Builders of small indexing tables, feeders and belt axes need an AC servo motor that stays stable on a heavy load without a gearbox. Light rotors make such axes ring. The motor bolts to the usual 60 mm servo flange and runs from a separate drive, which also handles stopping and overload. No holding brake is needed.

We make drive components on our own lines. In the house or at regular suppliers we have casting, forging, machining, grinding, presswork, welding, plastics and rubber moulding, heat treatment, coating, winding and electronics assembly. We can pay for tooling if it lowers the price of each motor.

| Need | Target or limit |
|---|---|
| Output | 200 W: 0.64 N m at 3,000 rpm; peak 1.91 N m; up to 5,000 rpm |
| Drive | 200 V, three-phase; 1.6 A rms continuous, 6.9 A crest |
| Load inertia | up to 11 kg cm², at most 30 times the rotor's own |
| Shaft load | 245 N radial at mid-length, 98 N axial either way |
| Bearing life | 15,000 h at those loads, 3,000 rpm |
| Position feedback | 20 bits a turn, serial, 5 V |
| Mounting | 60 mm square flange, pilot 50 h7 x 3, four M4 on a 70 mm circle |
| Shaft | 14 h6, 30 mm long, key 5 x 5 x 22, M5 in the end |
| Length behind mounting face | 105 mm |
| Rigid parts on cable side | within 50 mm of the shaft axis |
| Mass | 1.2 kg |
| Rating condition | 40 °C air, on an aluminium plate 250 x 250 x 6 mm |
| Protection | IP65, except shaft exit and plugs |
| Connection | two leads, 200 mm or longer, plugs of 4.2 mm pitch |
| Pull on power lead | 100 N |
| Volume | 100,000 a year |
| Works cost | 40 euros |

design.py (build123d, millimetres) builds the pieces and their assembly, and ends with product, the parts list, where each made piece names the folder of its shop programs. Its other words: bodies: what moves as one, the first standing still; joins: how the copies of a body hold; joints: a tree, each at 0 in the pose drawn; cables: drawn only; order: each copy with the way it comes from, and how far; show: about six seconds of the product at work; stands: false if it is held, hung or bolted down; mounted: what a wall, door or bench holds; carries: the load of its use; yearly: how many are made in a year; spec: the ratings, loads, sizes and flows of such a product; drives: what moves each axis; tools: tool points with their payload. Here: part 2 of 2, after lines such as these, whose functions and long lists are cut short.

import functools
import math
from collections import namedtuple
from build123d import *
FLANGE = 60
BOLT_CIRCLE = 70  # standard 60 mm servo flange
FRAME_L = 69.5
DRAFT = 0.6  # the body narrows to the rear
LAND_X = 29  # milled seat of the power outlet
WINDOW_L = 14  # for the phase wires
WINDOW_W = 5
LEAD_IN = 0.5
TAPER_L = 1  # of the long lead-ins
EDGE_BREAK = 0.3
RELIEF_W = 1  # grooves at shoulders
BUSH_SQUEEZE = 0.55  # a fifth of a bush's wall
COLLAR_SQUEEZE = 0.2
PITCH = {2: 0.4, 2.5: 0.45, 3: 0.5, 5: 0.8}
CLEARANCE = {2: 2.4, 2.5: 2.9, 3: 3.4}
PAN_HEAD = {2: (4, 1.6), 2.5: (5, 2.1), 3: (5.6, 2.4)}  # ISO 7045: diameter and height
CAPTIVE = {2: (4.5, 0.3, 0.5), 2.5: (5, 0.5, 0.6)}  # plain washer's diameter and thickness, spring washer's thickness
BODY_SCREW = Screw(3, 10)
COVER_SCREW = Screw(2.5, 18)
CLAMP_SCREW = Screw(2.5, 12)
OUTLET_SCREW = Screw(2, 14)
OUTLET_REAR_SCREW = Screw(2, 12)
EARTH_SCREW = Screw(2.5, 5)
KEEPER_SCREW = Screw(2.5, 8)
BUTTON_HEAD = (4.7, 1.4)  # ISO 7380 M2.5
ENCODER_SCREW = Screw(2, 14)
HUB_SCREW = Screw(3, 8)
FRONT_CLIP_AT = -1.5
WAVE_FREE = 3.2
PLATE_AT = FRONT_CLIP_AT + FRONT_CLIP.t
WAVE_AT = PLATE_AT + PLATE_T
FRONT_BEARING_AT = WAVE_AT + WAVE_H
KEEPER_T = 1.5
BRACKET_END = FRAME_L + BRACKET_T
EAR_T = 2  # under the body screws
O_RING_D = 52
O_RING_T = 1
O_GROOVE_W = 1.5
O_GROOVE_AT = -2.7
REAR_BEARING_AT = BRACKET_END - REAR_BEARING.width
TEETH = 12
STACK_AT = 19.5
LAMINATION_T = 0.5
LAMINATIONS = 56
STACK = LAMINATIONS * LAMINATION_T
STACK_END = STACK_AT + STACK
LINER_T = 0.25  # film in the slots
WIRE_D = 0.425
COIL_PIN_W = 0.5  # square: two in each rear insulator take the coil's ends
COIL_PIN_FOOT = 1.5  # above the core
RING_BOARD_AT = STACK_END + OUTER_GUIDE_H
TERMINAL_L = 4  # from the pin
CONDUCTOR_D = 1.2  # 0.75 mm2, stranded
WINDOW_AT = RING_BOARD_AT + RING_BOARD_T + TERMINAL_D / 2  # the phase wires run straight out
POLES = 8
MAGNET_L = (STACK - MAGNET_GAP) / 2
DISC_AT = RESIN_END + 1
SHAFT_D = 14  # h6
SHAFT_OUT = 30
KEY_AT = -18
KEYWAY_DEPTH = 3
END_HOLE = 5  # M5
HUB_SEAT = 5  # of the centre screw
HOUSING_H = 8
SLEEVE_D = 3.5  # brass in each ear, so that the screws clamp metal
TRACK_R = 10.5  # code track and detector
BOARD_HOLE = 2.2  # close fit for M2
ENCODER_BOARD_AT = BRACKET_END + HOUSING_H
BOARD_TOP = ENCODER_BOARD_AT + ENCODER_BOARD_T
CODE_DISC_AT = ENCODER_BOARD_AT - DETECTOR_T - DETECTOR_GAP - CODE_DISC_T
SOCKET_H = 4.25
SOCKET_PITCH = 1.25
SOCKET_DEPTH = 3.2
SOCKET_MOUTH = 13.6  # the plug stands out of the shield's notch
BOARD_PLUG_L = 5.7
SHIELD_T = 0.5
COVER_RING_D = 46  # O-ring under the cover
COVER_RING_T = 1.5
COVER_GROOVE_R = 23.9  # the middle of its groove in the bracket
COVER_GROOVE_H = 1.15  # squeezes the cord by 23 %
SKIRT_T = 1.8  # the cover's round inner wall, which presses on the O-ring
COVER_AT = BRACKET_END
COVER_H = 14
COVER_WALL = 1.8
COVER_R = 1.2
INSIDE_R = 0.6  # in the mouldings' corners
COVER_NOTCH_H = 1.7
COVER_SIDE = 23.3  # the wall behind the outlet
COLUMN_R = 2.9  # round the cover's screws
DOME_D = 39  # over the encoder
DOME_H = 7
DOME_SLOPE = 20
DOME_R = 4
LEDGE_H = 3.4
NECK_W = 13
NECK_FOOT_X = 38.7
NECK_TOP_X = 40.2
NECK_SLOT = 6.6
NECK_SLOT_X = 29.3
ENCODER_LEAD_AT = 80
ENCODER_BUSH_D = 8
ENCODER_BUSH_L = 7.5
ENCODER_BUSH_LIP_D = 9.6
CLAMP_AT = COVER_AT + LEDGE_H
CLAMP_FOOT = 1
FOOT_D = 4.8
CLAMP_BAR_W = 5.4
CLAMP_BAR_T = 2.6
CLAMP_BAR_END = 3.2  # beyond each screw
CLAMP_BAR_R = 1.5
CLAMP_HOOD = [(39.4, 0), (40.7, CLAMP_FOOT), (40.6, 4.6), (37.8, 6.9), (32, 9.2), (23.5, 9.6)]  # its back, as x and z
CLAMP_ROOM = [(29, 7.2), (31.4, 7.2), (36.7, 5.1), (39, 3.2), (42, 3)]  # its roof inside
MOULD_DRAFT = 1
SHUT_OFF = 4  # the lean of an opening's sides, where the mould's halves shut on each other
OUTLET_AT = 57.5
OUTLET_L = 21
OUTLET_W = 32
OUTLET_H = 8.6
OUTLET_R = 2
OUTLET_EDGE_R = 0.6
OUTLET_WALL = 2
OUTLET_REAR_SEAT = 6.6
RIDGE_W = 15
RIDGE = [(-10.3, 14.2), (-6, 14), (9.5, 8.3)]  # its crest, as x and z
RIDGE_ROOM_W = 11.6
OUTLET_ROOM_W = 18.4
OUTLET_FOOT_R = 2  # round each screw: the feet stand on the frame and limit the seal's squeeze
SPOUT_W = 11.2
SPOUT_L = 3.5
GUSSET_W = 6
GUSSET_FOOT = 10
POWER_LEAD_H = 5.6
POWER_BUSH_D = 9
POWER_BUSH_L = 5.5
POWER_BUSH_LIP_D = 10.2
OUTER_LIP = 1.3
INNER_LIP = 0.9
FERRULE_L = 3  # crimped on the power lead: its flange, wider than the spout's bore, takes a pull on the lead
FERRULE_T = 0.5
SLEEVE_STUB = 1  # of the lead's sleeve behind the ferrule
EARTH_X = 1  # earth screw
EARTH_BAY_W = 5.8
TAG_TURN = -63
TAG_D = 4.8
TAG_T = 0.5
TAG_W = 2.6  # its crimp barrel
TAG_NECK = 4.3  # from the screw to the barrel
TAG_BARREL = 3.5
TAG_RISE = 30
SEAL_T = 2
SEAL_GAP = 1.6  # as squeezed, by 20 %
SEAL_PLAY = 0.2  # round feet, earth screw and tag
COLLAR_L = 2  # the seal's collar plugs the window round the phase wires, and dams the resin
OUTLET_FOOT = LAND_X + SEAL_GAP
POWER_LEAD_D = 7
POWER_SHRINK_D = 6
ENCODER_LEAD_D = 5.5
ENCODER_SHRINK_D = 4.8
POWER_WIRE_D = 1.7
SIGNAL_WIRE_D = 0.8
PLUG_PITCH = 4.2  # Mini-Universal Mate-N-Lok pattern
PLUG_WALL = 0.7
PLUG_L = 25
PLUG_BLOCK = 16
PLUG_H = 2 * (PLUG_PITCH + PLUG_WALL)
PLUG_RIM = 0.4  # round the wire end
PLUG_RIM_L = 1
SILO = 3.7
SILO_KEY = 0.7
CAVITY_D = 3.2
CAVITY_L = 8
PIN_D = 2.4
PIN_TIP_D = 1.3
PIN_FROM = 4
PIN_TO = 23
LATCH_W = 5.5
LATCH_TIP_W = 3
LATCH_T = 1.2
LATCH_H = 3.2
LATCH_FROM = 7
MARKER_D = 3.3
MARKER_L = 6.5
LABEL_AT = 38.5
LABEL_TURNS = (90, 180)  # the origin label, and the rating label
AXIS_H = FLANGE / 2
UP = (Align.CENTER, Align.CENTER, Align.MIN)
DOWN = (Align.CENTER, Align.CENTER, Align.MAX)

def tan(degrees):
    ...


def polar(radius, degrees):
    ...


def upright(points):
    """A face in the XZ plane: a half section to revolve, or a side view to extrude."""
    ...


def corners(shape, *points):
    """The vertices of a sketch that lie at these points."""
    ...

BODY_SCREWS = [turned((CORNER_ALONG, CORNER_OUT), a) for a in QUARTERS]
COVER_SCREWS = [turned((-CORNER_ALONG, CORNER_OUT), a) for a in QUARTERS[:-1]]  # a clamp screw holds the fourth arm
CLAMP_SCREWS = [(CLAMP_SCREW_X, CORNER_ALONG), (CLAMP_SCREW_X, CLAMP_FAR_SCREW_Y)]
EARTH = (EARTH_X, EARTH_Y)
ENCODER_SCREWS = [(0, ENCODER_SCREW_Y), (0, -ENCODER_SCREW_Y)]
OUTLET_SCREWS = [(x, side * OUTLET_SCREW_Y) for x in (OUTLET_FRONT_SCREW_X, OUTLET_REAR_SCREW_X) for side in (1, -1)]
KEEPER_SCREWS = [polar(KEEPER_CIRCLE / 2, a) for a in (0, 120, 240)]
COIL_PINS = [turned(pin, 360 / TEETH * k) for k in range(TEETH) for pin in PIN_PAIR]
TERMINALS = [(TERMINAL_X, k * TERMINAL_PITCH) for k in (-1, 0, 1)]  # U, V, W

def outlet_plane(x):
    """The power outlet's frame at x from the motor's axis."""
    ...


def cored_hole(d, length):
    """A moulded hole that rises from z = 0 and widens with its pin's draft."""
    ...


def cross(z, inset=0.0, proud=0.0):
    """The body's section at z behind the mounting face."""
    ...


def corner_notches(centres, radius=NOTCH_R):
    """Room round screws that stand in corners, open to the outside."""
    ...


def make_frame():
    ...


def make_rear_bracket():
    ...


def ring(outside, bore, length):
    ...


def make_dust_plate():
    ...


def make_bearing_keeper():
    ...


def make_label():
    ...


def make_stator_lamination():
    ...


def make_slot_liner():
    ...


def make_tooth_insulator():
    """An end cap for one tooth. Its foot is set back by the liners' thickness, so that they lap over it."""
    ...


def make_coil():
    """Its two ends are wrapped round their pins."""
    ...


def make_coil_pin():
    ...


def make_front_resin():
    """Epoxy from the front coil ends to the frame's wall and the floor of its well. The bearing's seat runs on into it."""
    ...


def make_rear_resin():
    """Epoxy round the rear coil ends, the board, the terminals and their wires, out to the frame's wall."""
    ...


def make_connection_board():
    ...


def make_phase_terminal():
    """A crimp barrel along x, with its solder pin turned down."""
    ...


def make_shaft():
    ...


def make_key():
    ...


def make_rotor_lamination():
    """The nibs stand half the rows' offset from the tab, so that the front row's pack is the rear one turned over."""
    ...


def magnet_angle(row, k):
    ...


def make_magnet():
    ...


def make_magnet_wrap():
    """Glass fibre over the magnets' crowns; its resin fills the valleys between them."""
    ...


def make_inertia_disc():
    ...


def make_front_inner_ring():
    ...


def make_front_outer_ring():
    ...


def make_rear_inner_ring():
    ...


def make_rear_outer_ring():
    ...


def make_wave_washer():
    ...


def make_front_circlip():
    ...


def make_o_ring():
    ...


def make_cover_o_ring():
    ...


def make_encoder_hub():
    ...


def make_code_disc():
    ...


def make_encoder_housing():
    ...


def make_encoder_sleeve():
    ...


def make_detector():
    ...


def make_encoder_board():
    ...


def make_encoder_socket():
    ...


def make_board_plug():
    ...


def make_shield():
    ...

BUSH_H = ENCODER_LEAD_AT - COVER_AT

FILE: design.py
BUSH_FROM = COVER_SIDE - COVER_WALL - INNER_LIP
BUSH_TO = BUSH_FROM + INNER_LIP + ENCODER_BUSH_L


def dome(inset):
    side = lambda z: DOME_D / 2 - inset / math.cos(math.radians(DOME_SLOPE)) - (z - COVER_H) * tan(DOME_SLOPE)
    foot, top = COVER_H - inset - COVER_WALL / 2, COVER_H + DOME_H - inset
    with BuildPart() as part:
        with BuildSketch(Plane.XZ) as section:
            Polygon((0, foot), (side(foot), foot), (side(top), top), (0, top), align=None)
            fillet(corners(section, (side(top), top)), DOME_R - inset)
        revolve(axis=Axis.Z)
    return part.part


def cover_rooms():
    """The cover's inside in plan: the encoder's sealed room within the skirt, and the cored channel round it."""
    with BuildSketch() as rooms:
        add(cross(COVER_AT, inset=COVER_WALL))
        with Locations((COVER_SIDE - COVER_WALL, 0)):
            Rectangle(FLANGE, 2 * FLANGE, align=(Align.MIN, Align.CENTER), mode=Mode.SUBTRACT)
        with Locations(*COVER_SCREWS):
            Circle(COLUMN_R, mode=Mode.SUBTRACT)
        with BuildSketch(mode=Mode.SUBTRACT):
            Circle(COVER_GROOVE_R + SKIRT_T / 2)
            Circle(COVER_GROOVE_R - SKIRT_T / 2, mode=Mode.SUBTRACT)
    return [offset(offset(room, -1.5 * INSIDE_R, mode=Mode.PRIVATE), 1.5 * INSIDE_R, mode=Mode.PRIVATE) for room in rooms.faces()]


def cover_notches():
    """Room under the cover's rim for the heads of the body screws."""
    with BuildPart() as notches:
        extrude(corner_notches(BODY_SCREWS), amount=COVER_NOTCH_H, taper=SHUT_OFF)
    return notches.part


@functools.cache
def make_cover():
    rooms = cover_rooms()
    with BuildPart() as cover:
        extrude(cross(COVER_AT), amount=COVER_H, taper=DRAFT)
        extrude(upright([(COVER_SIDE, LEDGE_H), (FLANGE, LEDGE_H), (FLANGE, COVER_H), (COVER_SIDE - COVER_H * tan(DRAFT), COVER_H)]),
                amount=FLANGE, both=True, mode=Mode.SUBTRACT)
        fillet(cover.faces().sort_by(Axis.Z)[-1].edges(), COVER_R)
        add(dome(0))
        # the neck is the lower half of the lead's clamp
        extrude(upright([(COVER_SIDE, 0), (NECK_FOOT_X, 0), (NECK_TOP_X, LEDGE_H), (COVER_SIDE, LEDGE_H)]), amount=NECK_W / 2, both=True)
        with Locations((NECK_SLOT_X, 0, 0)):
            Box(FLANGE, NECK_SLOT, 2 * LEDGE_H, align=(Align.MIN, Align.CENTER, Align.CENTER), mode=Mode.SUBTRACT)
        for plan in rooms:
            with BuildPart(mode=Mode.SUBTRACT) as room:
                extrude(plan, amount=COVER_H - COVER_WALL, taper=DRAFT)
                fillet(room.faces().sort_by(Axis.Z)[-1].edges(), INSIDE_R)
        add(dome(COVER_WALL), mode=Mode.SUBTRACT)
        add(cover_notches(), mode=Mode.SUBTRACT)
        with Locations(*COVER_SCREWS, *CLAMP_SCREWS):
            add(cored_hole(CLEARANCE[COVER_SCREW.d], COVER_H), mode=Mode.SUBTRACT)
        with BuildSketch(Plane.YZ.offset(BUSH_FROM - 1)):
            with Locations((0, BUSH_H)):
                Circle(ENCODER_BUSH_D / 2)
        extrude(amount=FLANGE, mode=Mode.SUBTRACT)
    return cover.part


def clamp_tunnel():
    """The way through the hood: a saddle for the bush, and then room for the lead."""
    top, centre = CLAMP_HOOD[-1][1], ENCODER_LEAD_AT - CLAMP_AT
    lean = top * tan(MOULD_DRAFT)
    side, rise = polar(ENCODER_BUSH_D / 2, SHUT_OFF)  # where the saddle's flanks leave its arch
    foot = side + (centre + rise) * tan(SHUT_OFF)
    with BuildPart() as tunnel:
        extrude(upright([(CLAMP_ROOM[0][0] - lean, 0), *CLAMP_ROOM, (CLAMP_ROOM[-1][0], 0)]), amount=NECK_W / 2, both=True)
        with BuildSketch(Plane.YZ):
            Trapezoid(ENCODER_BUSH_D + 4 * lean, top, 90 - SHUT_OFF, align=(Align.CENTER, Align.MIN))
        extrude(amount=FLANGE, mode=Mode.INTERSECT)
        with BuildSketch(Plane.YZ):
            with BuildLine():
                Polyline((-side, centre + rise), (-foot, 0), (foot, 0), (side, centre + rise))
                ThreePointArc((side, centre + rise), (0, centre + ENCODER_BUSH_D / 2), (-side, centre + rise))
            make_face()
        extrude(amount=CLAMP_ROOM[0][0] + 0.5, dir=(1, 0, 0))
    return tunnel.part


@functools.cache
def make_lead_clamp():
    """The hood over the encoder lead: it squeezes the bush into the cover's neck."""
    start, top = CLAMP_HOOD[-1][0], CLAMP_HOOD[-1][1]
    lean = top * tan(MOULD_DRAFT)
    (x, near), (_, far) = CLAMP_SCREWS
    with BuildPart() as clamp:
        extrude(upright([(start - lean, 0), *CLAMP_HOOD]), amount=NECK_W / 2, both=True)
        with BuildSketch(Plane.YZ):
            Polygon((-NECK_W / 2, 0), (NECK_W / 2, 0), (NECK_W / 2, CLAMP_FOOT), (NECK_W / 2 - lean, top), (lean - NECK_W / 2, top), (-NECK_W / 2, CLAMP_FOOT), align=None)
        extrude(amount=FLANGE, mode=Mode.INTERSECT)
        with BuildSketch(Plane.XY.offset(CLAMP_FOOT)):
            with Locations((x, (near + far) / 2)):
                RectangleRounded(CLAMP_BAR_W, near - far + 2 * CLAMP_BAR_END, CLAMP_BAR_R)
        extrude(amount=CLAMP_BAR_T)
        with Locations(*CLAMP_SCREWS):
            Cylinder(FOOT_D / 2, CLAMP_FOOT, align=UP)
            Hole(CLEARANCE[CLAMP_SCREW.d] / 2)
        add(clamp_tunnel(), mode=Mode.SUBTRACT)
    return clamp.part


def ridge(width, drop):
    """The raised middle of the power outlet; drop gives its inside."""
    (front, high), *rest = [(RIDGE[0][0] + drop, RIDGE[0][1] - drop), (RIDGE[1][0], RIDGE[1][1] - drop), (RIDGE[2][0] - drop, RIDGE[2][1] - drop / 2)]
    foot = OUTLET_H - 2 * drop - 1
    with BuildPart() as part:
        extrude(upright([(front - (high - foot) * tan(MOULD_DRAFT), foot), (rest[-1][0], foot), *reversed(rest), (front, high)]), amount=width / 2, both=True)
        with BuildSketch(Plane.YZ):
            with Locations((0, foot)):
                Trapezoid(width, high, 90 - 2 * MOULD_DRAFT, align=(Align.CENTER, Align.MIN))
        extrude(amount=FLANGE, both=True, mode=Mode.INTERSECT)
    return part.part


SPOUT_END = -OUTLET_L / 2 - SPOUT_L


@functools.cache
def make_power_outlet():
    lean = POWER_LEAD_H * tan(MOULD_DRAFT)
    with BuildPart() as outlet:
        with BuildSketch():
            RectangleRounded(OUTLET_L, OUTLET_W, OUTLET_R)
        extrude(amount=OUTLET_H, taper=MOULD_DRAFT)
        fillet(outlet.faces().sort_by(Axis.Z)[-1].edges(), OUTLET_EDGE_R)
        add(ridge(RIDGE_W, 0))
        with BuildSketch():
            RectangleRounded(OUTLET_L, OUTLET_W, OUTLET_R)
            add(corner_notches(OUTLET_SCREWS, OUTLET_FOOT_R), mode=Mode.INTERSECT)
        extrude(amount=-SEAL_GAP)
        with BuildSketch(Plane.YZ.offset(SPOUT_END)):
            Trapezoid(SPOUT_W + 2 * lean, POWER_LEAD_H, 90 - MOULD_DRAFT, align=(Align.CENTER, Align.MIN))
            with Locations((0, POWER_LEAD_H)):
                Circle(SPOUT_W / 2)
        extrude(amount=SPOUT_L + 1)
        front, top = RIDGE[0][0], RIDGE[0][1] - EDGE_BREAK
        gusset = [(SPOUT_END + EDGE_BREAK, GUSSET_FOOT), (front + OUTLET_WALL / 2, GUSSET_FOOT), (front + OUTLET_WALL / 2, top), (front, top)]
        extrude(upright(gusset), amount=GUSSET_W / 2, both=True)
        with BuildSketch(Plane.XY.offset(OUTLET_REAR_SEAT)):
            add(corner_notches(OUTLET_SCREWS[2:]))
        extrude(amount=OUTLET_H, taper=-MOULD_DRAFT, mode=Mode.SUBTRACT)
        with BuildPart(mode=Mode.SUBTRACT) as room:  # for the wires and the earth screw
            with BuildSketch() as plan:
                RectangleRounded(OUTLET_L - 2 * OUTLET_WALL, OUTLET_ROOM_W, OUTLET_R)
                with Locations((EARTH_X, 0)):
                    RectangleRounded(EARTH_BAY_W, OUTLET_W - 2 * OUTLET_WALL, OUTLET_R)
                fillet(corners(plan, *[(EARTH_X + a * EARTH_BAY_W / 2, b * OUTLET_ROOM_W / 2) for a in (-1, 1) for b in (-1, 1)]), INSIDE_R / 3)
            extrude(amount=OUTLET_H - OUTLET_WALL, taper=MOULD_DRAFT)
            fillet(room.faces().sort_by(Axis.Z)[-1].edges(), INSIDE_R)
        add(ridge(RIDGE_ROOM_W, OUTLET_WALL), mode=Mode.SUBTRACT)
        with Locations(*[(x, y, -SEAL_GAP) for x, y in OUTLET_SCREWS]):
            add(cored_hole(CLEARANCE[OUTLET_SCREW.d], SEAL_GAP + OUTLET_H), mode=Mode.SUBTRACT)
        with BuildSketch(Plane.YZ.offset(SPOUT_END)):
            with Locations((0, POWER_LEAD_H)):
                Circle(POWER_BUSH_D / 2)
        extrude(amount=POWER_BUSH_L + 1, mode=Mode.SUBTRACT)
    return outlet.part


def make_outlet_seal():
    """A pad under the outlet, with a collar that plugs the frame's window and grips each phase wire."""
    reach = TAG_NECK + TAG_BARREL
    with BuildPart() as seal:
        with BuildSketch():
            RectangleRounded(OUTLET_L, OUTLET_W, OUTLET_R)
            add(corner_notches(OUTLET_SCREWS, OUTLET_FOOT_R + SEAL_PLAY), mode=Mode.SUBTRACT)
            with Locations(Location(EARTH, TAG_TURN)):  # bares the frame for the earth tag
                Circle(CAPTIVE[EARTH_SCREW.d][0] / 2 + SEAL_PLAY, mode=Mode.SUBTRACT)
                SlotCenterPoint((reach / 2, 0), (reach, 0), TAG_W + 2 * SEAL_PLAY, mode=Mode.SUBTRACT)
        extrude(amount=SEAL_T)
        with BuildSketch():
            with Locations((WINDOW_AT - OUTLET_AT, 0)):
                SlotOverall(WINDOW_L + COLLAR_SQUEEZE, WINDOW_W + COLLAR_SQUEEZE, rotation=90)
        extrude(amount=-COLLAR_L)
        with Locations(*[(WINDOW_AT - OUTLET_AT, y) for _, y in TERMINALS]):
            Hole(POWER_WIRE_D / 2)
    return seal.part


def bush(seat, length, lip, bore, outer_lip):
    """A rubber bush along z, with its inner lip under z = 0. It is larger than its seat, so that it grips the lead."""
    body = (seat + BUSH_SQUEEZE) / 2
    end = [(lip / 2, length), (lip / 2, length + outer_lip / 2), (lip / 2 - outer_lip / 2, length + outer_lip), (bore / 2, length + outer_lip)] if outer_lip else [(bore / 2, length)]
    with BuildPart() as part:
        revolve(upright([(bore / 2, -INNER_LIP), (lip / 2 - LEAD_IN, -INNER_LIP), (lip / 2, LEAD_IN - INNER_LIP), (lip / 2, 0), (body, 0), (body, length), *end]), Axis.Z)
    return part.part


def make_power_bush():
    return bush(POWER_BUSH_D, POWER_BUSH_L, POWER_BUSH_LIP_D, POWER_LEAD_D, OUTER_LIP)


def make_lead_ferrule():
    """As crimped: sunk flush into the lead's sleeve, with its flange under z = 0."""
    with BuildPart() as ferrule:
        Cylinder(POWER_LEAD_D / 2, FERRULE_L, align=UP)
        Cylinder(POWER_BUSH_LIP_D / 2, FERRULE_T, align=DOWN)
        Hole(POWER_LEAD_D / 2 - FERRULE_T)
        chamfer(ferrule.edges().filter_by(GeomType.CIRCLE).sort_by(SortBy.RADIUS)[:2], EDGE_BREAK / 2)
    return ferrule.part


def make_encoder_bush():
    return bush(ENCODER_BUSH_D, ENCODER_BUSH_L, ENCODER_BUSH_LIP_D, ENCODER_LEAD_D, 0)


# ---------------------------------------------------------------- screws, terminals and plugs


def washers(d):
    return sum(CAPTIVE[d][1:])


@functools.cache
def pan_screw(d, length, captive=False):
    """ISO 7045, with a captive spring washer and plain washer if asked; z = 0 bears on the work."""
    (across, high), foot = PAN_HEAD[d], washers(d) * captive if captive else 0
    with BuildPart() as screw:
        with BuildSketch(Plane.XZ):
            with BuildLine():
                Polyline((0, foot + high), (0, foot - length), (0.38 * d, foot - length), (d / 2, foot - length + 0.12 * d), (d / 2, foot), (across / 2, foot), (across / 2, foot + 0.45 * high))
                ThreePointArc((across / 2, foot + 0.45 * high), (0.41 * across, foot + 0.8 * high), (0.25 * across, foot + high))
                Line((0.25 * across, foot + high), (0, foot + high))
            make_face()
        revolve(axis=Axis.Z)
        if captive:
            Cylinder(CAPTIVE[d][0] / 2, CAPTIVE[d][1], align=UP)
            Cylinder(0.44 * across, foot, align=UP)
        with Locations((0, 0, foot + high)), PolarLocations(0, 2, 0, 180):  # cross recess
            Box(0.52 * across, 0.13 * across, 0.6 * high, align=DOWN, mode=Mode.SUBTRACT)
    return screw.part


def make_body_screw():
    return pan_screw(*BODY_SCREW)


def make_cover_screw():
    return pan_screw(*COVER_SCREW, True)


def make_clamp_screw():
    return pan_screw(*CLAMP_SCREW, True)


def make_outlet_screw():
    return pan_screw(*OUTLET_SCREW, True)


def make_outlet_rear_screw():
    return pan_screw(*OUTLET_REAR_SCREW, True)


def make_earth_screw():
    return pan_screw(*EARTH_SCREW, True)


def make_encoder_screw():
    return pan_screw(*ENCODER_SCREW, True)


def make_hub_screw():
    return pan_screw(*HUB_SCREW)


def make_keeper_screw():
    (d, length), (across, high) = KEEPER_SCREW, BUTTON_HEAD
    with BuildPart() as screw:
        with BuildSketch(Plane.XZ):
            with BuildLine():
                Polyline((0, high), (0, -length), (0.38 * d, -length), (d / 2, 0.12 * d - length), (d / 2, 0), (across / 2, 0), (across / 2, 0.15 * high))
                ThreePointArc((across / 2, 0.15 * high), (0.38 * across, 0.66 * high), (0.2 * across, high))
                Line((0.2 * across, high), (0, high))
            make_face()
        revolve(axis=Axis.Z)
        with BuildSketch(Plane.XY.offset(high)):
            RegularPolygon(0.3 * d, 6, major_radius=False)
        extrude(amount=-0.7 * high, mode=Mode.SUBTRACT)
    return screw.part


TAG_BARREL_PLACE = Location((TAG_NECK, 0, TAG_W / 2), (0, 90 - TAG_RISE, 0))


def make_earth_tag():
    """A ring terminal, its crimp barrel bent up from the frame."""
    with BuildPart() as tag:
        with BuildSketch():
            Circle(TAG_D / 2)
            Rectangle(TAG_NECK + TAG_W / 2, TAG_W / 2, align=(Align.MIN, Align.CENTER))
            Circle(EARTH_SCREW.d / 2 + 0.1, mode=Mode.SUBTRACT)
        extrude(amount=TAG_T)
        with Locations(TAG_BARREL_PLACE):
            add(ring(TAG_W, CONDUCTOR_D, TAG_BARREL))
    return tag.part


def ways(columns):
    """A plug's cavities across y and z, the row under the latch first."""
    return [((k - (columns - 1) / 2) * PLUG_PITCH, row * PLUG_PITCH / 2) for row in (1, -1) for k in range(columns)]


def plug(columns):
    """A plug housing along x from its wire end, with the latch on +z."""
    width, thick, high, start = LATCH_W, LATCH_T, LATCH_H, LATCH_FROM
    top = PLUG_H / 2
    with BuildPart() as housing:
        with BuildSketch(Plane.YZ):
            RectangleRounded(columns * PLUG_PITCH + 2 * PLUG_WALL, PLUG_H, 0.5)
        extrude(amount=PLUG_BLOCK)
        with BuildSketch(Plane.YZ):
            RectangleRounded(columns * PLUG_PITCH + 2 * (PLUG_WALL + PLUG_RIM), PLUG_H + 2 * PLUG_RIM, 0.5)
        extrude(amount=PLUG_RIM_L)
        with BuildSketch(Plane.YZ.offset(PLUG_BLOCK)) as silos:
            with Locations(*ways(columns)):
                Rectangle(SILO, SILO)
            chamfer(silos.faces().sort_by(Axis.X).sort_by(Axis.Y)[0].vertices().group_by(Axis.Y)[0], SILO_KEY)
        extrude(amount=PLUG_L - PLUG_BLOCK)
        for d, depth in ((CAVITY_D, CAVITY_L), (PIN_D, PLUG_L)):
            with BuildSketch(Plane.YZ):
                with Locations(*ways(columns)):
                    Circle(d / 2)
            extrude(amount=depth, mode=Mode.SUBTRACT)
        under = top + high - thick
        lever = [(start, top + high + 0.4), (start, under), (PLUG_BLOCK - 3, under), (PLUG_BLOCK - 3, top), (PLUG_BLOCK - 1.5, top), (PLUG_BLOCK - 1.5, under),
                 (PLUG_L - 3, under), (PLUG_L - 3, under - 1), (PLUG_L - 2, under - 1), (PLUG_L - 0.5, top + high - 0.5), (PLUG_L - 0.5, top + high), (start + 3, top + high)]
        with BuildPart():
            extrude(upright(lever), amount=width / 2, both=True)
            with BuildSketch():  # the latch narrows toward its hook
                side = [(start, width / 2), (PLUG_BLOCK, width / 2), (PLUG_L - 4, LATCH_TIP_W / 2), (PLUG_L, LATCH_TIP_W / 2)]
                Polygon(*[(x, -y) for x, y in side], *reversed(side), align=None)
            extrude(amount=PLUG_H, mode=Mode.INTERSECT)
        with Locations((1, 0, top)):  # guard behind the latch
            Box(start - 2, width, thick, align=(Align.MIN, Align.CENTER, Align.MIN))
    return housing.part


def make_power_plug():
    return plug(2)


def make_encoder_plug():
    return plug(3)


def contact_pin():
    barrel, tip = PIN_D / 2, PIN_TIP_D / 2
    with BuildPart() as pin:
        revolve(upright([(0, PIN_FROM), (barrel, PIN_FROM), (barrel, PLUG_BLOCK - TAPER_L), (tip, PLUG_BLOCK), (tip, PIN_TO - tip), (tip / 3, PIN_TO), (0, PIN_TO)]), Axis.Z)
    return pin.part


def make_power_pin():
    return contact_pin()


def make_signal_pin():
    return contact_pin()


def make_wire_marker():
    return ring(MARKER_D, POWER_WIRE_D, MARKER_L)


# ---------------------------------------------------------------- places

MOTOR = Location(Plane((0, 0, AXIS_H), x_dir=(0, 1, 0), z_dir=(1, 0, 0)))
ROTOR = MOTOR * Rot(0, 0, 180)
OVER = Rot(180, 0, 0)
OUTLET_SEAT = MOTOR * outlet_plane(OUTLET_FOOT).location
LAND = MOTOR * outlet_plane(LAND_X).location
TAG_PLACE = LAND * Pos(*EARTH) * Rot(0, 0, TAG_TURN)
SEGMENTS = [MOTOR * Rot(0, 0, 360 / TEETH * k) for k in range(TEETH)]
FERRULE_X = SPOUT_END + POWER_BUSH_L + INNER_LIP
POWER_PLUG = Pos(-55.6, -65.6, PLUG_H / 2 + PLUG_RIM) * Rot(0, 0, -26) * Rot(-90, 0, 0)
ENCODER_PLUG = Pos(-45.5, -53, PLUG_H / 2 + PLUG_RIM) * Rot(0, 0, 10)
MARKER_PLACE = Location(Plane((-71, -53.5, 6.5), z_dir=(0.95, -0.31, 0)))
POWER_WAYS = ways(2)  # U, V, W, earth
SIGNAL_WAYS = [ways(3)[k] for k in (0, 2, 1, 3, 4)]  # 5 V, 0 V, data, inverted data, shield; one way is unused


def along(z):
    return Pos(0, 0, z)


def label_place(turn):
    face = FLANGE / 2 - LABEL_AT * tan(DRAFT)
    return MOTOR * Rot(0, 0, turn) * Plane((face, 0, LABEL_AT), x_dir=(-tan(DRAFT), 0, 1), z_dir=(1, 0, tan(DRAFT))).location


if __name__ == "__main__":
    assembly = Compound(children=[
        MOTOR * make_frame(),  # Frame-1
        MOTOR * along(FRAME_L) * make_rear_bracket(),  # Rear bracket-1
        MOTOR * along(FRAME_L + O_GROOVE_AT + O_GROOVE_W / 2) * make_o_ring(),  # O-ring-1
        *[MOTOR * Pos(x, y, FRAME_L + EAR_T) * make_body_screw() for x, y in BODY_SCREWS],  # Body screw
        *[place * along(STACK_AT + k * LAMINATION_T) * make_stator_lamination() for place in SEGMENTS for k in range(LAMINATIONS)],  # Stator lamination
        *[place * end * make_tooth_insulator() for place in SEGMENTS for end in (along(STACK_AT) * OVER, along(STACK_END))],  # Tooth insulator
        *[place * along(STACK_AT + STACK / 2) * side * make_slot_liner() for place in SEGMENTS for side in (Location(), OVER)],  # Slot liner
        *[MOTOR * Pos(x, y, STACK_END + COIL_PIN_FOOT) * make_coil_pin() for x, y in COIL_PINS],  # Coil pin
        *[place * along(STACK_AT) * make_coil() for place in SEGMENTS],  # Coil
        MOTOR * make_front_resin(),  # Front resin-1
        MOTOR * make_rear_resin(),  # Rear resin-1
        MOTOR * along(RING_BOARD_AT) * make_connection_board(),  # Connection board-1
        *[MOTOR * Pos(x, y, WINDOW_AT) * make_phase_terminal() for x, y in TERMINALS],  # Phase terminal
        ROTOR * make_shaft(),  # Shaft-1
        ROTOR * Pos(SHAFT_D / 2 - KEYWAY_DEPTH, 0, KEY_AT) * make_key(),  # Key-1
        *[ROTOR * (along(STACK_AT + (k + 1) * LAMINATION_T) * OVER if k < LAMINATIONS / 2 else along(STACK_AT + k * LAMINATION_T)) * make_rotor_lamination() for k in range(LAMINATIONS)],  # Rotor lamination
        *[ROTOR * Rot(0, 0, magnet_angle(row, k)) * along(STACK_AT + row * (STACK - MAGNET_L)) * make_magnet() for row in (0, 1) for k in range(POLES)],  # Magnet
        ROTOR * along(STACK_AT) * make_magnet_wrap(),  # Magnet wrap-1
        ROTOR * along(DISC_AT) * make_inertia_disc(),  # Inertia disc-1
        MOTOR * along(FRONT_BEARING_AT) * make_front_inner_ring(),  # Front inner ring-1
        MOTOR * along(FRONT_BEARING_AT) * make_front_outer_ring(),  # Front outer ring-1
        MOTOR * along(WAVE_AT) * make_wave_washer(),  # Wave washer-1
        MOTOR * along(PLATE_AT) * make_dust_plate(),  # Dust plate-1
        MOTOR * along(FRONT_CLIP_AT) * make_front_circlip(),  # Front circlip-1
        MOTOR * along(REAR_BEARING_AT) * make_rear_inner_ring(),  # Rear inner ring-1
        MOTOR * along(REAR_BEARING_AT) * make_rear_outer_ring(),  # Rear outer ring-1
        MOTOR * along(REAR_BEARING_AT - KEEPER_T) * make_bearing_keeper(),  # Bearing keeper-1
        *[MOTOR * Pos(x, y, REAR_BEARING_AT - KEEPER_T) * OVER * make_keeper_screw() for x, y in KEEPER_SCREWS],  # Keeper screw
        MOTOR * along(BRACKET_END) * make_encoder_housing(),  # Encoder housing-1
        *[MOTOR * Pos(x, y, BRACKET_END) * make_encoder_sleeve() for x, y in ENCODER_SCREWS],  # Encoder sleeve
        ROTOR * along(BRACKET_END) * make_encoder_hub(),  # Encoder hub-1
        ROTOR * along(CODE_DISC_AT) * make_code_disc(),  # Code disc-1
        ROTOR * along(BRACKET_END + HUB_SEAT) * make_hub_screw(),  # Hub screw-1
        MOTOR * along(ENCODER_BOARD_AT) * make_encoder_board(),  # Encoder board-1
        MOTOR * Pos(-TRACK_R, 0, ENCODER_BOARD_AT) * make_detector(),  # Detector-1
        MOTOR * Pos(SOCKET_MOUTH, 0, BOARD_TOP) * make_encoder_socket(),  # Encoder socket-1
        MOTOR * Pos(SOCKET_MOUTH, 0, BOARD_TOP + SOCKET_H / 2) * make_board_plug(),  # Board plug-1
        MOTOR * along(BOARD_TOP) * make_shield(),  # Shield-1
        *[MOTOR * Pos(x, y, BOARD_TOP + SHIELD_T) * make_encoder_screw() for x, y in ENCODER_SCREWS],  # Encoder screw
        MOTOR * along(BRACKET_END - COVER_GROOVE_H / 2) * make_cover_o_ring(),  # Cover O-ring-1
        MOTOR * along(COVER_AT) * make_cover(),  # Cover-1
        MOTOR * Pos(COVER_SIDE - COVER_WALL, 0, ENCODER_LEAD_AT) * Rot(0, 90, 0) * make_encoder_bush(),  # Encoder bush-1
        MOTOR * along(CLAMP_AT) * make_lead_clamp(),  # Lead clamp-1
        *[MOTOR * Pos(x, y, COVER_AT + COVER_H) * make_cover_screw() for x, y in COVER_SCREWS],  # Cover screw
        *[MOTOR * Pos(x, y, CLAMP_AT + CLAMP_FOOT + CLAMP_BAR_T) * make_clamp_screw() for x, y in CLAMP_SCREWS],  # Clamp screw
        TAG_PLACE * make_earth_tag(),  # Earth tag-1
        LAND * Pos(*EARTH, TAG_T) * make_earth_screw(),  # Earth screw-1

        LAND * along((SEAL_GAP - SEAL_T) / 2) * make_outlet_seal(),  # Outlet seal-1
        OUTLET_SEAT * make_power_outlet(),  # Power outlet-1
        OUTLET_SEAT * Pos(SPOUT_END + POWER_BUSH_L, 0, POWER_LEAD_H) * Rot(0, -90, 0) * make_power_bush(),  # Power bush-1
        OUTLET_SEAT * Pos(FERRULE_X, 0, POWER_LEAD_H) * Rot(0, -90, 0) * make_lead_ferrule(),  # Lead ferrule-1
        *[OUTLET_SEAT * Pos(x, y, OUTLET_H) * make_outlet_screw() for x, y in OUTLET_SCREWS[:2]],  # Outlet screw
        *[OUTLET_SEAT * Pos(x, y, OUTLET_REAR_SEAT) * make_outlet_rear_screw() for x, y in OUTLET_SCREWS[2:]],  # Outlet rear screw
        *[label_place(turn) * make_label() for turn in LABEL_TURNS],  # Label
        POWER_PLUG * make_power_plug(),  # Power plug-1
        *[POWER_PLUG * Pos(0, y, z) * Rot(0, 90, 0) * make_power_pin() for y, z in POWER_WAYS],  # Power pin
        ENCODER_PLUG * make_encoder_plug(),  # Encoder plug-1
        *[ENCODER_PLUG * Pos(0, y, z) * Rot(0, 90, 0) * make_signal_pin() for y, z in SIGNAL_WAYS],  # Signal pin
        MARKER_PLACE * make_wire_marker(),  # Wire marker-1
    ])


# ---------------------------------------------------------------- wiring


def lead(d, finish, *stations):
    """A cable through stations: a point, or a point with its direction. Between given directions it runs on evenly."""
    points = [Vector(s[0] if len(s) == 2 else s) for s in stations]
    through = []
    for k, station in enumerate(stations):
        before, after = points[k] - points[max(k - 1, 0)], points[min(k + 1, len(points) - 1)] - points[k]
        way = Vector(station[1]) if len(station) == 2 else sum((v.normalized() for v in (before, after) if v.length), Vector())
        through.append(["stator", [round(v, 2) for v in points[k]], [round(v, 3) for v in way.normalized()]])
    return {"d": d, "finish": finish, "through": through}


def on(place, point, way):
    """A station given in a piece's frame."""
    at = (place * Pos(*point)).position
    return at, (place * Pos(Vector(point) + Vector(way))).position - at


SLEEVE_END = FERRULE_X + FERRULE_T + SLEEVE_STUB
POWER_ROUTE = [(21, 38.6, 30), (3, 42.6, 30), (-12, 44.2, 29), (-33.5, 42.3, 27), (-53, 37.2, 23), (-73, 29.3, 19), (-90.5, 17.3, 15), (-101.3, -1.5, 11),
               (-100.5, -21, 8), (-94.3, -34.8, 6)]
POWER_SHRINK = [((-86.5, -44.5, 5.5), (0.72, -0.69, 0)), ((-78.5, -51.5, 5.5), (0.82, -0.57, 0))]
ENCODER_ROUTE = [((75.2, 39.2, 30), (-1, 1, 0)), (65, 45.3, 30), (51, 48.3, 30), (39, 49.4, 30), (21, 49.4, 29), (3, 49, 26), (-15.5, 49, 21), (-36, 44.8, 17),
                 (-54.5, 35.3, 13), (-65, 24.2, 11), (-71, 11.3, 10), (-72.5, -2, 9), (-71.2, -15, 7.5), (-67, -28.4, 6.5)]
ENCODER_SHRINK = [((-63.8, -37, 6), (0.37, -0.93, 0)), ((-58.3, -50, 5.5), (0.42, -0.91, 0))]
PHASE_COLOURS = ("red plastic", "white plastic", "black plastic")
SIGNAL_COLOURS = ("red plastic", "black plastic", "#e8806a plastic", "#7fa3c8 plastic", "white plastic")


def fan(start, side, height):
    """Where one wire leaves the end of a sleeve."""
    point, way = Vector(start[0]), Vector(start[1]).normalized()
    return point - way + Vector(-way.Y, way.X, 0) * side + Vector(0, 0, height), way


def phase_wire(k):
    x, y = TERMINALS[k]
    return lead(POWER_WIRE_D, PHASE_COLOURS[k], on(OUTLET_SEAT, (SLEEVE_END, (1 - k) * 1.8, POWER_LEAD_H - 0.8), (1, 0.4 * (1 - k), -0.2)),
                on(MOTOR, (OUTLET_FOOT, y, WINDOW_AT), (-1, 0, 0)), on(MOTOR, (x + TERMINAL_L, y, WINDOW_AT), (-1, 0, 0)))


def signal_wire(k):
    y, level, bend = (k - 2) * SOCKET_PITCH, BOARD_TOP + SOCKET_H / 2, (BOARD_TOP + SOCKET_H / 2 - ENCODER_LEAD_AT) / 2
    start = COVER_SIDE - COVER_WALL
    return lead(SIGNAL_WIRE_D, SIGNAL_COLOURS[k], on(MOTOR, (start + 0.5, y, ENCODER_LEAD_AT), (-1, 0, 0)), on(MOTOR, (start + 0.5 - bend, y, ENCODER_LEAD_AT + bend), (0, 0, 1)),
                on(MOTOR, (start + 0.5 - 2 * bend, y, level), (-1, 0, 0)), on(MOTOR, (SOCKET_MOUTH + BOARD_PLUG_L - SOCKET_DEPTH, y, level), (-1, 0, 0)))


def into(place, way):
    return [on(place, (x, *way), (1, 0, 0)) for x in (0, PIN_FROM)]


# Rails, both from the separate servo drive:
# - three phases of 200 V, 1.6 A rms rated and 6.9 A at the crest of the peak: power plug 1 to 3, sheathed lead of 4 x 0.75 mm2 (U red, V white, W black),
#   phase terminals, connection board, coil pins, four coils in series a phase, star point. All that is live lies in the resin.
#   Earth: power plug 4, green wire with a loop of slack, crimped in the earth tag, which its own screw holds on the frame's bare seat.
# - 5 V, 0.1 A: encoder plug, shielded lead of AWG 28, board plug and socket, encoder board with its detector.
#   The position goes back on the RS-485 pair. The offset to phase U and the disc's last eccentricity are measured on the test stand and stored in the controller.
# There is no brake. The motor never meets the mains: fuses, overload trip, dynamic braking and the stop circuit are in the drive.
# Each lead is drawn as its sheath, and its wires only where they leave it
cables = [
    lead(POWER_LEAD_D, "black rubber", on(OUTLET_SEAT, (SLEEVE_END, 0, POWER_LEAD_H), (-1, 0, 0)), on(OUTLET_SEAT, (SPOUT_END - 3, 0, POWER_LEAD_H), (-1, 0, 0)), *POWER_ROUTE, POWER_SHRINK[0]),
    lead(POWER_SHRINK_D, "black rubber", *POWER_SHRINK),
    lead(ENCODER_LEAD_D, "black rubber", on(MOTOR, (COVER_SIDE - COVER_WALL + 0.5, 0, ENCODER_LEAD_AT), (1, 0, 0)), on(MOTOR, (BUSH_TO - 1.5, 0, ENCODER_LEAD_AT), (1, 0, 0)), *ENCODER_ROUTE, ENCODER_SHRINK[0]),
    lead(ENCODER_SHRINK_D, "black rubber", *ENCODER_SHRINK),
    *[phase_wire(k) for k in range(3)],
    lead(POWER_WIRE_D, "green plastic", on(OUTLET_SEAT, (SLEEVE_END, 0, POWER_LEAD_H + 1.2), (1, 0, 0)), on(OUTLET_SEAT, (2, -4, POWER_LEAD_H + 0.6), (1, -0.1, -0.25)),
         on(TAG_PLACE * TAG_BARREL_PLACE, (0, 0, TAG_BARREL), (0, 0, -1))),
    *[signal_wire(k) for k in range(5)],
    lead(POWER_WIRE_D, PHASE_COLOURS[0], fan(POWER_SHRINK[1], 0, 1.3), *into(POWER_PLUG, POWER_WAYS[0])),
    lead(POWER_WIRE_D, PHASE_COLOURS[1], fan(POWER_SHRINK[1], 1.5, 0), on(MARKER_PLACE, (0, 0, 0), (0, 0, 1)), on(MARKER_PLACE, (0, 0, MARKER_L), (0, 0, 1)), *into(POWER_PLUG, POWER_WAYS[1])),
    lead(POWER_WIRE_D, PHASE_COLOURS[2], fan(POWER_SHRINK[1], -1.3, 0.3), *into(POWER_PLUG, POWER_WAYS[2])),
    lead(POWER_WIRE_D, "green plastic", fan(POWER_SHRINK[1], -1, -1.3), (-66, -61, 2.5), *into(POWER_PLUG, POWER_WAYS[3])),
    *[lead(SIGNAL_WIRE_D, colour, fan(ENCODER_SHRINK[1], 0.3 * y, 0.4 * z), *into(ENCODER_PLUG, (y, z))) for colour, (y, z) in zip(SIGNAL_COLOURS, SIGNAL_WAYS)],
]


# ---------------------------------------------------------------- product


def copies(name, count, first=1):
    return [f"{name}-{k}" for k in range(first, first + count)]


def made(folder, material, finish):
    return {"folder": folder, "material": material, "finish": finish}


def bought(name, material, finish, **more):
    return {"bought": name, "material": material, "finish": finish, **more}


def captive_screw(d, length):
    thread = {"male": True, "d": d, "pitch": PITCH[d], "from": [0, 0, 0], "to": [0, 0, washers(d) - length]}
    return bought(f"pan head screw M{d} x {length} with captive washers", "steel", "blackened steel", threads=[thread])


def put(names, way=None, travel=20, **more):
    step = {"put": [names] if isinstance(names, str) else names, **more}
    return {**step, "from": way, "travel": travel} if way else step


def way_of(place, way):
    return [round(v, 4) for v in on(place, (0, 0, 0), way)[1]]


REAR, FRONT, TOP = [1, 0, 0], [-1, 0, 0], [0, 1, 0]
STACKS = [copies("Stator lamination", LAMINATIONS, 1 + k * LAMINATIONS) for k in range(TEETH)]
INSULATORS = [copies("Tooth insulator", 2, 1 + 2 * k) for k in range(TEETH)]
LINERS = [copies("Slot liner", 2, 1 + 2 * k) for k in range(TEETH)]
PINS = [copies("Coil pin", 2, 1 + 2 * k) for k in range(TEETH)]
COILS = copies("Coil", TEETH)
CORE = copies("Rotor lamination", LAMINATIONS)
PACKS = [CORE[:LAMINATIONS // 2][::-1], CORE[LAMINATIONS // 2:]]
MAGNETS = copies("Magnet", 2 * POLES)
RESIN = "epoxy potting resin, heat-conducting"
PBT = "PBT-GF30 V0"
BLACK = "#1b1c1d plastic"
SILVER = "#c9c7c2 paint"
POWER_UNIT = "plug 4-way, 4.2 mm pitch, 600 V 9 A, with crimp pins"
SIGNAL_UNIT = "plug 6-way, 4.2 mm pitch, with crimp pins"
SOCKET_UNIT = "wire-to-board connector JST GH 5-way, 1 A, 105 C, side entry"

product = {
    "name": "AC servo motor, 60 mm flange, 200 W",
    "yearly": 100000,
    "pieces": {
        "Frame": made("frame", "aluminium A380", SILVER),
        "Rear bracket": made("rear_bracket", "aluminium A380", SILVER),
        "Stator lamination": made("stator_lamination", "electrical steel M400-50A", "steel"),
        "Tooth insulator": made("tooth_insulator", PBT, "#e6e0cc plastic"),
        "Connection board": made("connection_board", "FR4", "green"),
        "Shaft": made("shaft", "steel C45", "bright steel"),
        "Rotor lamination": made("rotor_lamination", "electrical steel M400-50A", "steel"),
        "Inertia disc": made("inertia_disc", "free-cutting steel 11SMnPb30", "blackened steel"),
        "Dust plate": made("dust_plate", "stainless steel 430", "stainless steel"),
        "Bearing keeper": made("bearing_keeper", "structural steel S355", "zinc steel"),
        "Encoder housing": made("encoder_housing", PBT, BLACK),
        "Encoder hub": made("encoder_hub", "aluminium 6061-T6", "aluminium"),
        "Encoder board": made("encoder_board", "FR4", "green"),
        "Shield": made("shield", "steel DC01", "tin"),
        "Cover": made("cover", PBT, BLACK),
        "Lead clamp": made("lead_clamp", PBT, BLACK),
        "Encoder bush": made("encoder_bush", "rubber NBR", "black rubber"),
        "Power outlet": made("power_outlet", PBT, BLACK),
        "Outlet seal": made("outlet_seal", "rubber NBR", "black rubber"),
        "Power bush": made("power_bush", "rubber NBR", "black rubber"),
        "Label": made("label", "PET", "#d2d2cd plastic"),
        # 86 turns a tooth, four teeth a phase: 3.4 ohms at 20 C and 6.7 mH a phase, 0.42 N m per ampere with the magnets at 90 C.
        # At rated load it loses 34 W in copper and 8 W in iron and bearings. On a 250 x 250 x 6 aluminium plate in air of 40 C
        # the frame then stands at 84 C and the winding at 94 C; on a plate of 130 x 120 x 12, at 103 C and 114 C.
        "Coil": bought(f"enamelled copper winding wire {WIRE_D} mm, class B, 86 turns", "copper", "copper", grams=8.8),
        # like the wire it comes by the reel: the winder creases it and cuts it off as it lays it in
        "Slot liner": bought(f"polyester slot insulation film {LINER_T} mm, class B", "PET", "#f0eee6 plastic"),
        "Coil pin": bought(f"square bobbin terminal pin {COIL_PIN_W} mm, pointed", "phosphor bronze", "tinned"),
        # one pour in the frame, under vacuum and round a mandrel, fills the slots and both ends; only its two ends are drawn
        "Front resin": bought(RESIN + ", front end", "epoxy", "#5a4632 plastic", grams=21),
        "Rear resin": bought(RESIN + ", rear end", "epoxy", "#5a4632 plastic", grams=15),
        "Phase terminal": bought("board-in crimp terminal, right-angle, 0.75 mm2, 8 A", "brass", "tinned"),
        "Magnet": bought("neodymium arc magnet N42SH", "neodymium", "nickel", grams=2.1),
        "Magnet wrap": bought("glass-fibre banding tape, resin-impregnated", "glass fibre", "#c9c08f plastic", grams=4),
        "Key": bought("parallel key DIN6885 A 5 x 5 x 22", "steel C45", "bright steel"),
        # both bearings are ordered sealed and with radial clearance C3, which their m5 journals need
        "Front inner ring": {"bought": "BEARING 6202", "grams": 13},
        "Front outer ring": {"bought": "BEARING 6202", "grams": 32},
        "Rear inner ring": {"bought": "BEARING 6000", "grams": 5},
        "Rear outer ring": {"bought": "BEARING 6000", "grams": 14},
        "Wave washer": bought(f"wave spring washer for bearing 6202, 34.6 x 29 x 0.4, {WAVE_FREE} mm free, 60 N", "spring steel", "bright steel", grams=0.9, flexible=True),
        "Front circlip": bought("bore circlip DIN 472 35 x 1.5, groove 37 x 1.6", "spring steel", "blackened spring steel", flexible=True),
        "O-ring": {"bought": f"ORING {O_RING_D}x{O_RING_T}", "material": "rubber NBR"},
        "Cover O-ring": {"bought": f"ORING {COVER_RING_D}x{COVER_RING_T}", "material": "rubber NBR"},
        "Code disc": bought("reflective glass code disc 26 x 9 x 1, 256 lines and a position code track", "glass", "chrome", grams=1.2),
        # of the iC-PZ kind: it counts and interpolates by itself, to 50,000 rpm, and regulates its own light
        "Detector": bought("reflective optical encoder chip with LED, 22-bit interpolator and eccentricity correction, SPI, 5 V, 125 C, QFN-32", "epoxy", "black plastic", grams=0.06),
        "Encoder sleeve": bought(f"spacer sleeve {SLEEVE_D} x {BOARD_HOLE} x {HOUSING_H}", "brass", "brass"),
        "Encoder socket": bought(SOCKET_UNIT + ", header", "PA6", "#e8e2cf plastic", grams=0.2),
        "Board plug": bought(SOCKET_UNIT + ", crimp housing", "PA6", "white plastic", grams=0.1),
        "Earth tag": bought("crimp ring terminal M2.5, 0.75 mm2, angled", "brass, tinned", "tinned"),
        "Lead ferrule": bought("flanged crimp ferrule for a 7 mm lead, strain relief 150 N", "brass", "tinned"),
        "Power plug": bought(POWER_UNIT, "PA6", "#efe9d2 plastic"),
        "Power pin": bought(POWER_UNIT, "brass", "tinned", grams=0.25),
        "Encoder plug": bought(SIGNAL_UNIT, "PA6", "#efebdc plastic"),
        "Signal pin": bought(SIGNAL_UNIT, "brass", "tinned", grams=0.25),
        "Wire marker": bought("wire marker sleeve", "PVC", "#d9a520 plastic"),
        # Screws without washers get thread lock. Those on plastic are tightened to 150 N, which their spring washers keep up.
        "Body screw": {"bought": "ISO7045 M{}x{}".format(*BODY_SCREW), "finish": "blackened steel"},
        "Earth screw": captive_screw(*EARTH_SCREW),
        "Keeper screw": {"bought": "ISO7380 M{}x{}".format(*KEEPER_SCREW)},  # tightened to 300 N each
        "Encoder screw": captive_screw(*ENCODER_SCREW),
        "Hub screw": {"bought": "ISO7045 M{}x{}".format(*HUB_SCREW)},
        "Cover screw": captive_screw(*COVER_SCREW),
        "Clamp screw": captive_screw(*CLAMP_SCREW),
        "Outlet screw": captive_screw(*OUTLET_SCREW),
        "Outlet rear screw": captive_screw(*OUTLET_REAR_SCREW),
    },
    "bodies": {
        "stator": ["Frame-1"],
        "rotor": ["Shaft-1", "Key-1", *CORE, *MAGNETS, "Magnet wrap-1", "Inertia disc-1", "Front inner ring-1", "Rear inner ring-1", "Encoder hub-1", "Code disc-1", "Hub screw-1"],
    },
    "joins": [
        # the die presses each lamination's dimples into the next
        *[[a, b, "press"] for stack in (*STACKS, *PACKS) for a, b in zip(stack, stack[1:])],
        *[[stack[LAMINATIONS // 2], "Frame-1", "glue"] for stack in STACKS],
        *[[coil, name, "tie"] for coil, caps, liners in zip(COILS, INSULATORS, LINERS) for name in caps + liners],
        *[[pin, caps[1], "press"] for pair, caps in zip(PINS, INSULATORS) for pin in pair],
        *[[pin, name, "solder"] for pair, coil in zip(PINS, COILS) for pin in pair for name in (coil, "Connection board-1")],
        *[[name, end, "glue"] for name in (*COILS, "Frame-1") for end in ("Front resin-1", "Rear resin-1")],
        *[[terminal, "Connection board-1", "solder"] for terminal in copies("Phase terminal", 3)],
        *[[lamination, "Shaft-1", "press"] for lamination in CORE[round(RELIEF_W / LAMINATION_T):]],  # the first ones lie over the relief
        *[[magnet, CORE[LAMINATIONS // 4 + k // POLES * LAMINATIONS // 2], "glue"] for k, magnet in enumerate(MAGNETS)],
        *[["Magnet wrap-1", magnet, "glue"] for magnet in MAGNETS],
        *[[name, "Shaft-1", "press"] for name in ("Key-1", "Inertia disc-1", "Front inner ring-1", "Rear inner ring-1")],
        ["Front circlip-1", "Frame-1", "snap"],
        ["Code disc-1", "Encoder hub-1", "glue"],
        ["Hub screw-1", "Shaft-1", "glue"],  # thread lock
        *[[sleeve, "Encoder housing-1", "press"] for sleeve in copies("Encoder sleeve", 2)],
        *[[name, "Encoder board-1", "solder"] for name in ("Detector-1", "Encoder socket-1")],
        ["Board plug-1", "Encoder socket-1", "press"],  # the connector's friction lock
        ["Power bush-1", "Power outlet-1", "press"],
        ["Lead ferrule-1", "Power bush-1", "press"],
        ["Encoder bush-1", "Cover-1", "press"],
        ["Outlet seal-1", "Frame-1", "press"],
        *[[label, "Frame-1", "glue"] for label in copies("Label", 2)],
    ],
    "joints": [{"name": "shaft", "type": "hinge", "on": "stator", "moves": "rotor", "at": [0, 0, AXIS_H], "axis": [1, 0, 0]}],
    "drives": [{"joint": "shaft", "by": ["Coil-1", "Magnet-1"], "rated": 0.64, "peak": 1.91, "speed": 30000, "brake": False}],
    "tools": [{"on": "Shaft-1", "at": [-SHAFT_OUT / 2, 0, AXIS_H], "payload_kg": 25}],
    "carries": [{"on": ["Shaft-1"], "newtons": 245}],
    "cables": cables,
    "order": [
        # stacks and packs leave the die counted and locked: their laminations are put there, not on the line
        *[{"group": f"stack {k + 1}", "steps": [put(stack[0]), *[put(lamination, REAR, 5) for lamination in stack[1:]]]} for k, stack in enumerate(STACKS)],
        *[{"group": f"pack {k + 1}", "steps": [put(pack[0]), *[put(lamination, way, 5) for lamination in pack[1:]]]} for k, (pack, way) in enumerate(zip(PACKS, (FRONT, REAR)))],
        *[{"group": f"segment {k + 1}", "steps": [
            put(f"@stack {k + 1}"), *[put(liner, way_of(SEGMENTS[k], (0, side, 0)), 8) for liner, side in zip(LINERS[k], (1, -1))],
            put(INSULATORS[k][0], FRONT, 5), put(INSULATORS[k][1], REAR, 5), put(PINS[k], REAR, 8), put(COILS[k], in_place="wound")]} for k in range(TEETH)],
        {"group": "connection board", "steps": [put("Connection board-1"), put(copies("Phase terminal", 3), REAR, 5)]},  # the terminals come crimped on their wires
        {"group": "wound stator", "steps": [  # a ring fixture holds the segments until the frame has gripped them; all soldering is done here, in the open
            put("@segment 1"), *[put(f"@segment {k}", REAR, 45) for k in range(2, TEETH + 1)], put("@connection board", REAR, 10)]},
        {"group": "bracket", "steps": [
            put("Rear bracket-1"), put(["Rear inner ring-1", "Rear outer ring-1"], FRONT), put("Bearing keeper-1", FRONT, 10), put(copies("Keeper screw", 3), FRONT, 12),
            put("O-ring-1", FRONT, 10)]},
        {"group": "rotor", "steps": [
            put("Shaft-1"), put("@pack 1", REAR, 60), put("@pack 2", REAR, 60), put(MAGNETS[:POLES], FRONT, 70), put(MAGNETS[POLES:], REAR, 60),
            put("Magnet wrap-1", in_place="wound"), put("Inertia disc-1", REAR, 30),
            put("@bracket", REAR, 30)]},  # before the bracket goes on, the rotor is balanced on its journals, and then magnetised
        {"group": "encoder housing", "steps": [put("Encoder housing-1"), put(copies("Encoder sleeve", 2), REAR, 10)]},
        {"group": "encoder board", "steps": [put("Encoder board-1"), put("Detector-1", FRONT, 5), put("Encoder socket-1", REAR, 5)]},
        {"group": "cover", "steps": [put("Cover-1"), put("Encoder bush-1", path=[[0, -10, 0], [-15, 0, 0]])]},
        # the lead's sleeve is slid over its wires, the ferrule is crimped on, and the lead is drawn through the bush until the flange stops it
        {"group": "outlet", "steps": [put("Power outlet-1"), put("Power bush-1", FRONT, 10), put("Lead ferrule-1", path=[[3.5, 0, 0], [0, -15, 0]])]},
        put("Frame-1"),
        put("@wound stator", REAR, 60),  # its terminals face the window; the phase wires are then led out through window and seal
        put("Earth tag-1", TOP),
        put("Earth screw-1", TOP),
        put("Outlet seal-1", TOP),
        put("Front resin-1", in_place="poured"),
        put("Rear resin-1", in_place="poured"),
        put("@outlet", TOP),
        put(copies("Outlet screw", 2) + copies("Outlet rear screw", 2), TOP, 25),
        put(["Front inner ring-1", "Front outer ring-1"], FRONT, 20),
        # a thin sleeve on the output end runs in the front bearing before the magnets reach the teeth; two tubes press on the inner rings only
        put("@rotor", REAR, 105),
        put(copies("Body screw", 4), REAR),
        put("Wave washer-1", FRONT, 40),
        put("Dust plate-1", FRONT, 40),
        put("Front circlip-1", FRONT, 40),
        put("@encoder housing", REAR),
        put("Encoder hub-1", REAR),
        put("Hub screw-1", REAR),
        put("Code disc-1", REAR, 10),  # the shaft is turned under a camera, the track is centred within 0.003, and the adhesive is cured by light
        put("@encoder board", REAR),
        put("Shield-1", REAR),
        put(copies("Encoder screw", 2), REAR, 25),
        put("Cover O-ring-1", REAR, 25),
        put("Board plug-1", TOP, 10),  # the lead is pushed through its bush for slack, and drawn back as the cover goes on
        put("@cover", REAR, 25),
        put(copies("Cover screw", len(COVER_SCREWS)), REAR, 30),
        put("Lead clamp-1", REAR),
        put(copies("Clamp screw", 2), REAR, 25),
        put("Wire marker-1", way_of(MARKER_PLACE, (0, 0, 1)), 10),
        put(["Power plug-1", *copies("Power pin", 4)], [0, 0, 1]),
        put(["Encoder plug-1", *copies("Signal pin", 5)], [0, 0, 1]),
        put("Key-1", [0, -1, 0], 10),
        put("Label-1", [0, 0, 1], 10),
        put("Label-2", [0, -1, 0], 10),
    ],
    "show": [
        {"move": {"shaft": -90}, "seconds": 0.8},
        {"move": {"shaft": -180}, "seconds": 0.8},
        {"move": {"shaft": 90}, "seconds": 1.4},
        {"move": {"shaft": 1440}, "seconds": 3, "steady": True},
    ],
    "stands": False,
    "mounted": ["Frame-1"],
    "spec": {
        "size": [None, None, FLANGE],
        "grams": 960,
        "volts": 200,
        "watts": 200,
        "ip": 65,  # but for the shaft's gap and the plugs
        "mates": [["Frame-1", f"PCD {BOLT_CIRCLE}"], ["Shaft-1", f"M{END_HOLE}"]],
        "loads": [{"on": "Shaft-1", "newtons": 245, "way": [0, 0, -1], "at": [-SHAFT_OUT / 2, 0, AXIS_H]},
                  {"on": "Shaft-1", "newtons": 98, "way": [1, 0, 0], "at": [-SHAFT_OUT, 0, AXIS_H]},
                  {"on": "Shaft-1", "newtons": 98, "way": [-1, 0, 0], "at": [-SHAFT_OUT, 0, AXIS_H]},
                  {"joint": "shaft", "newton_metres": 1.91}],
    },
}
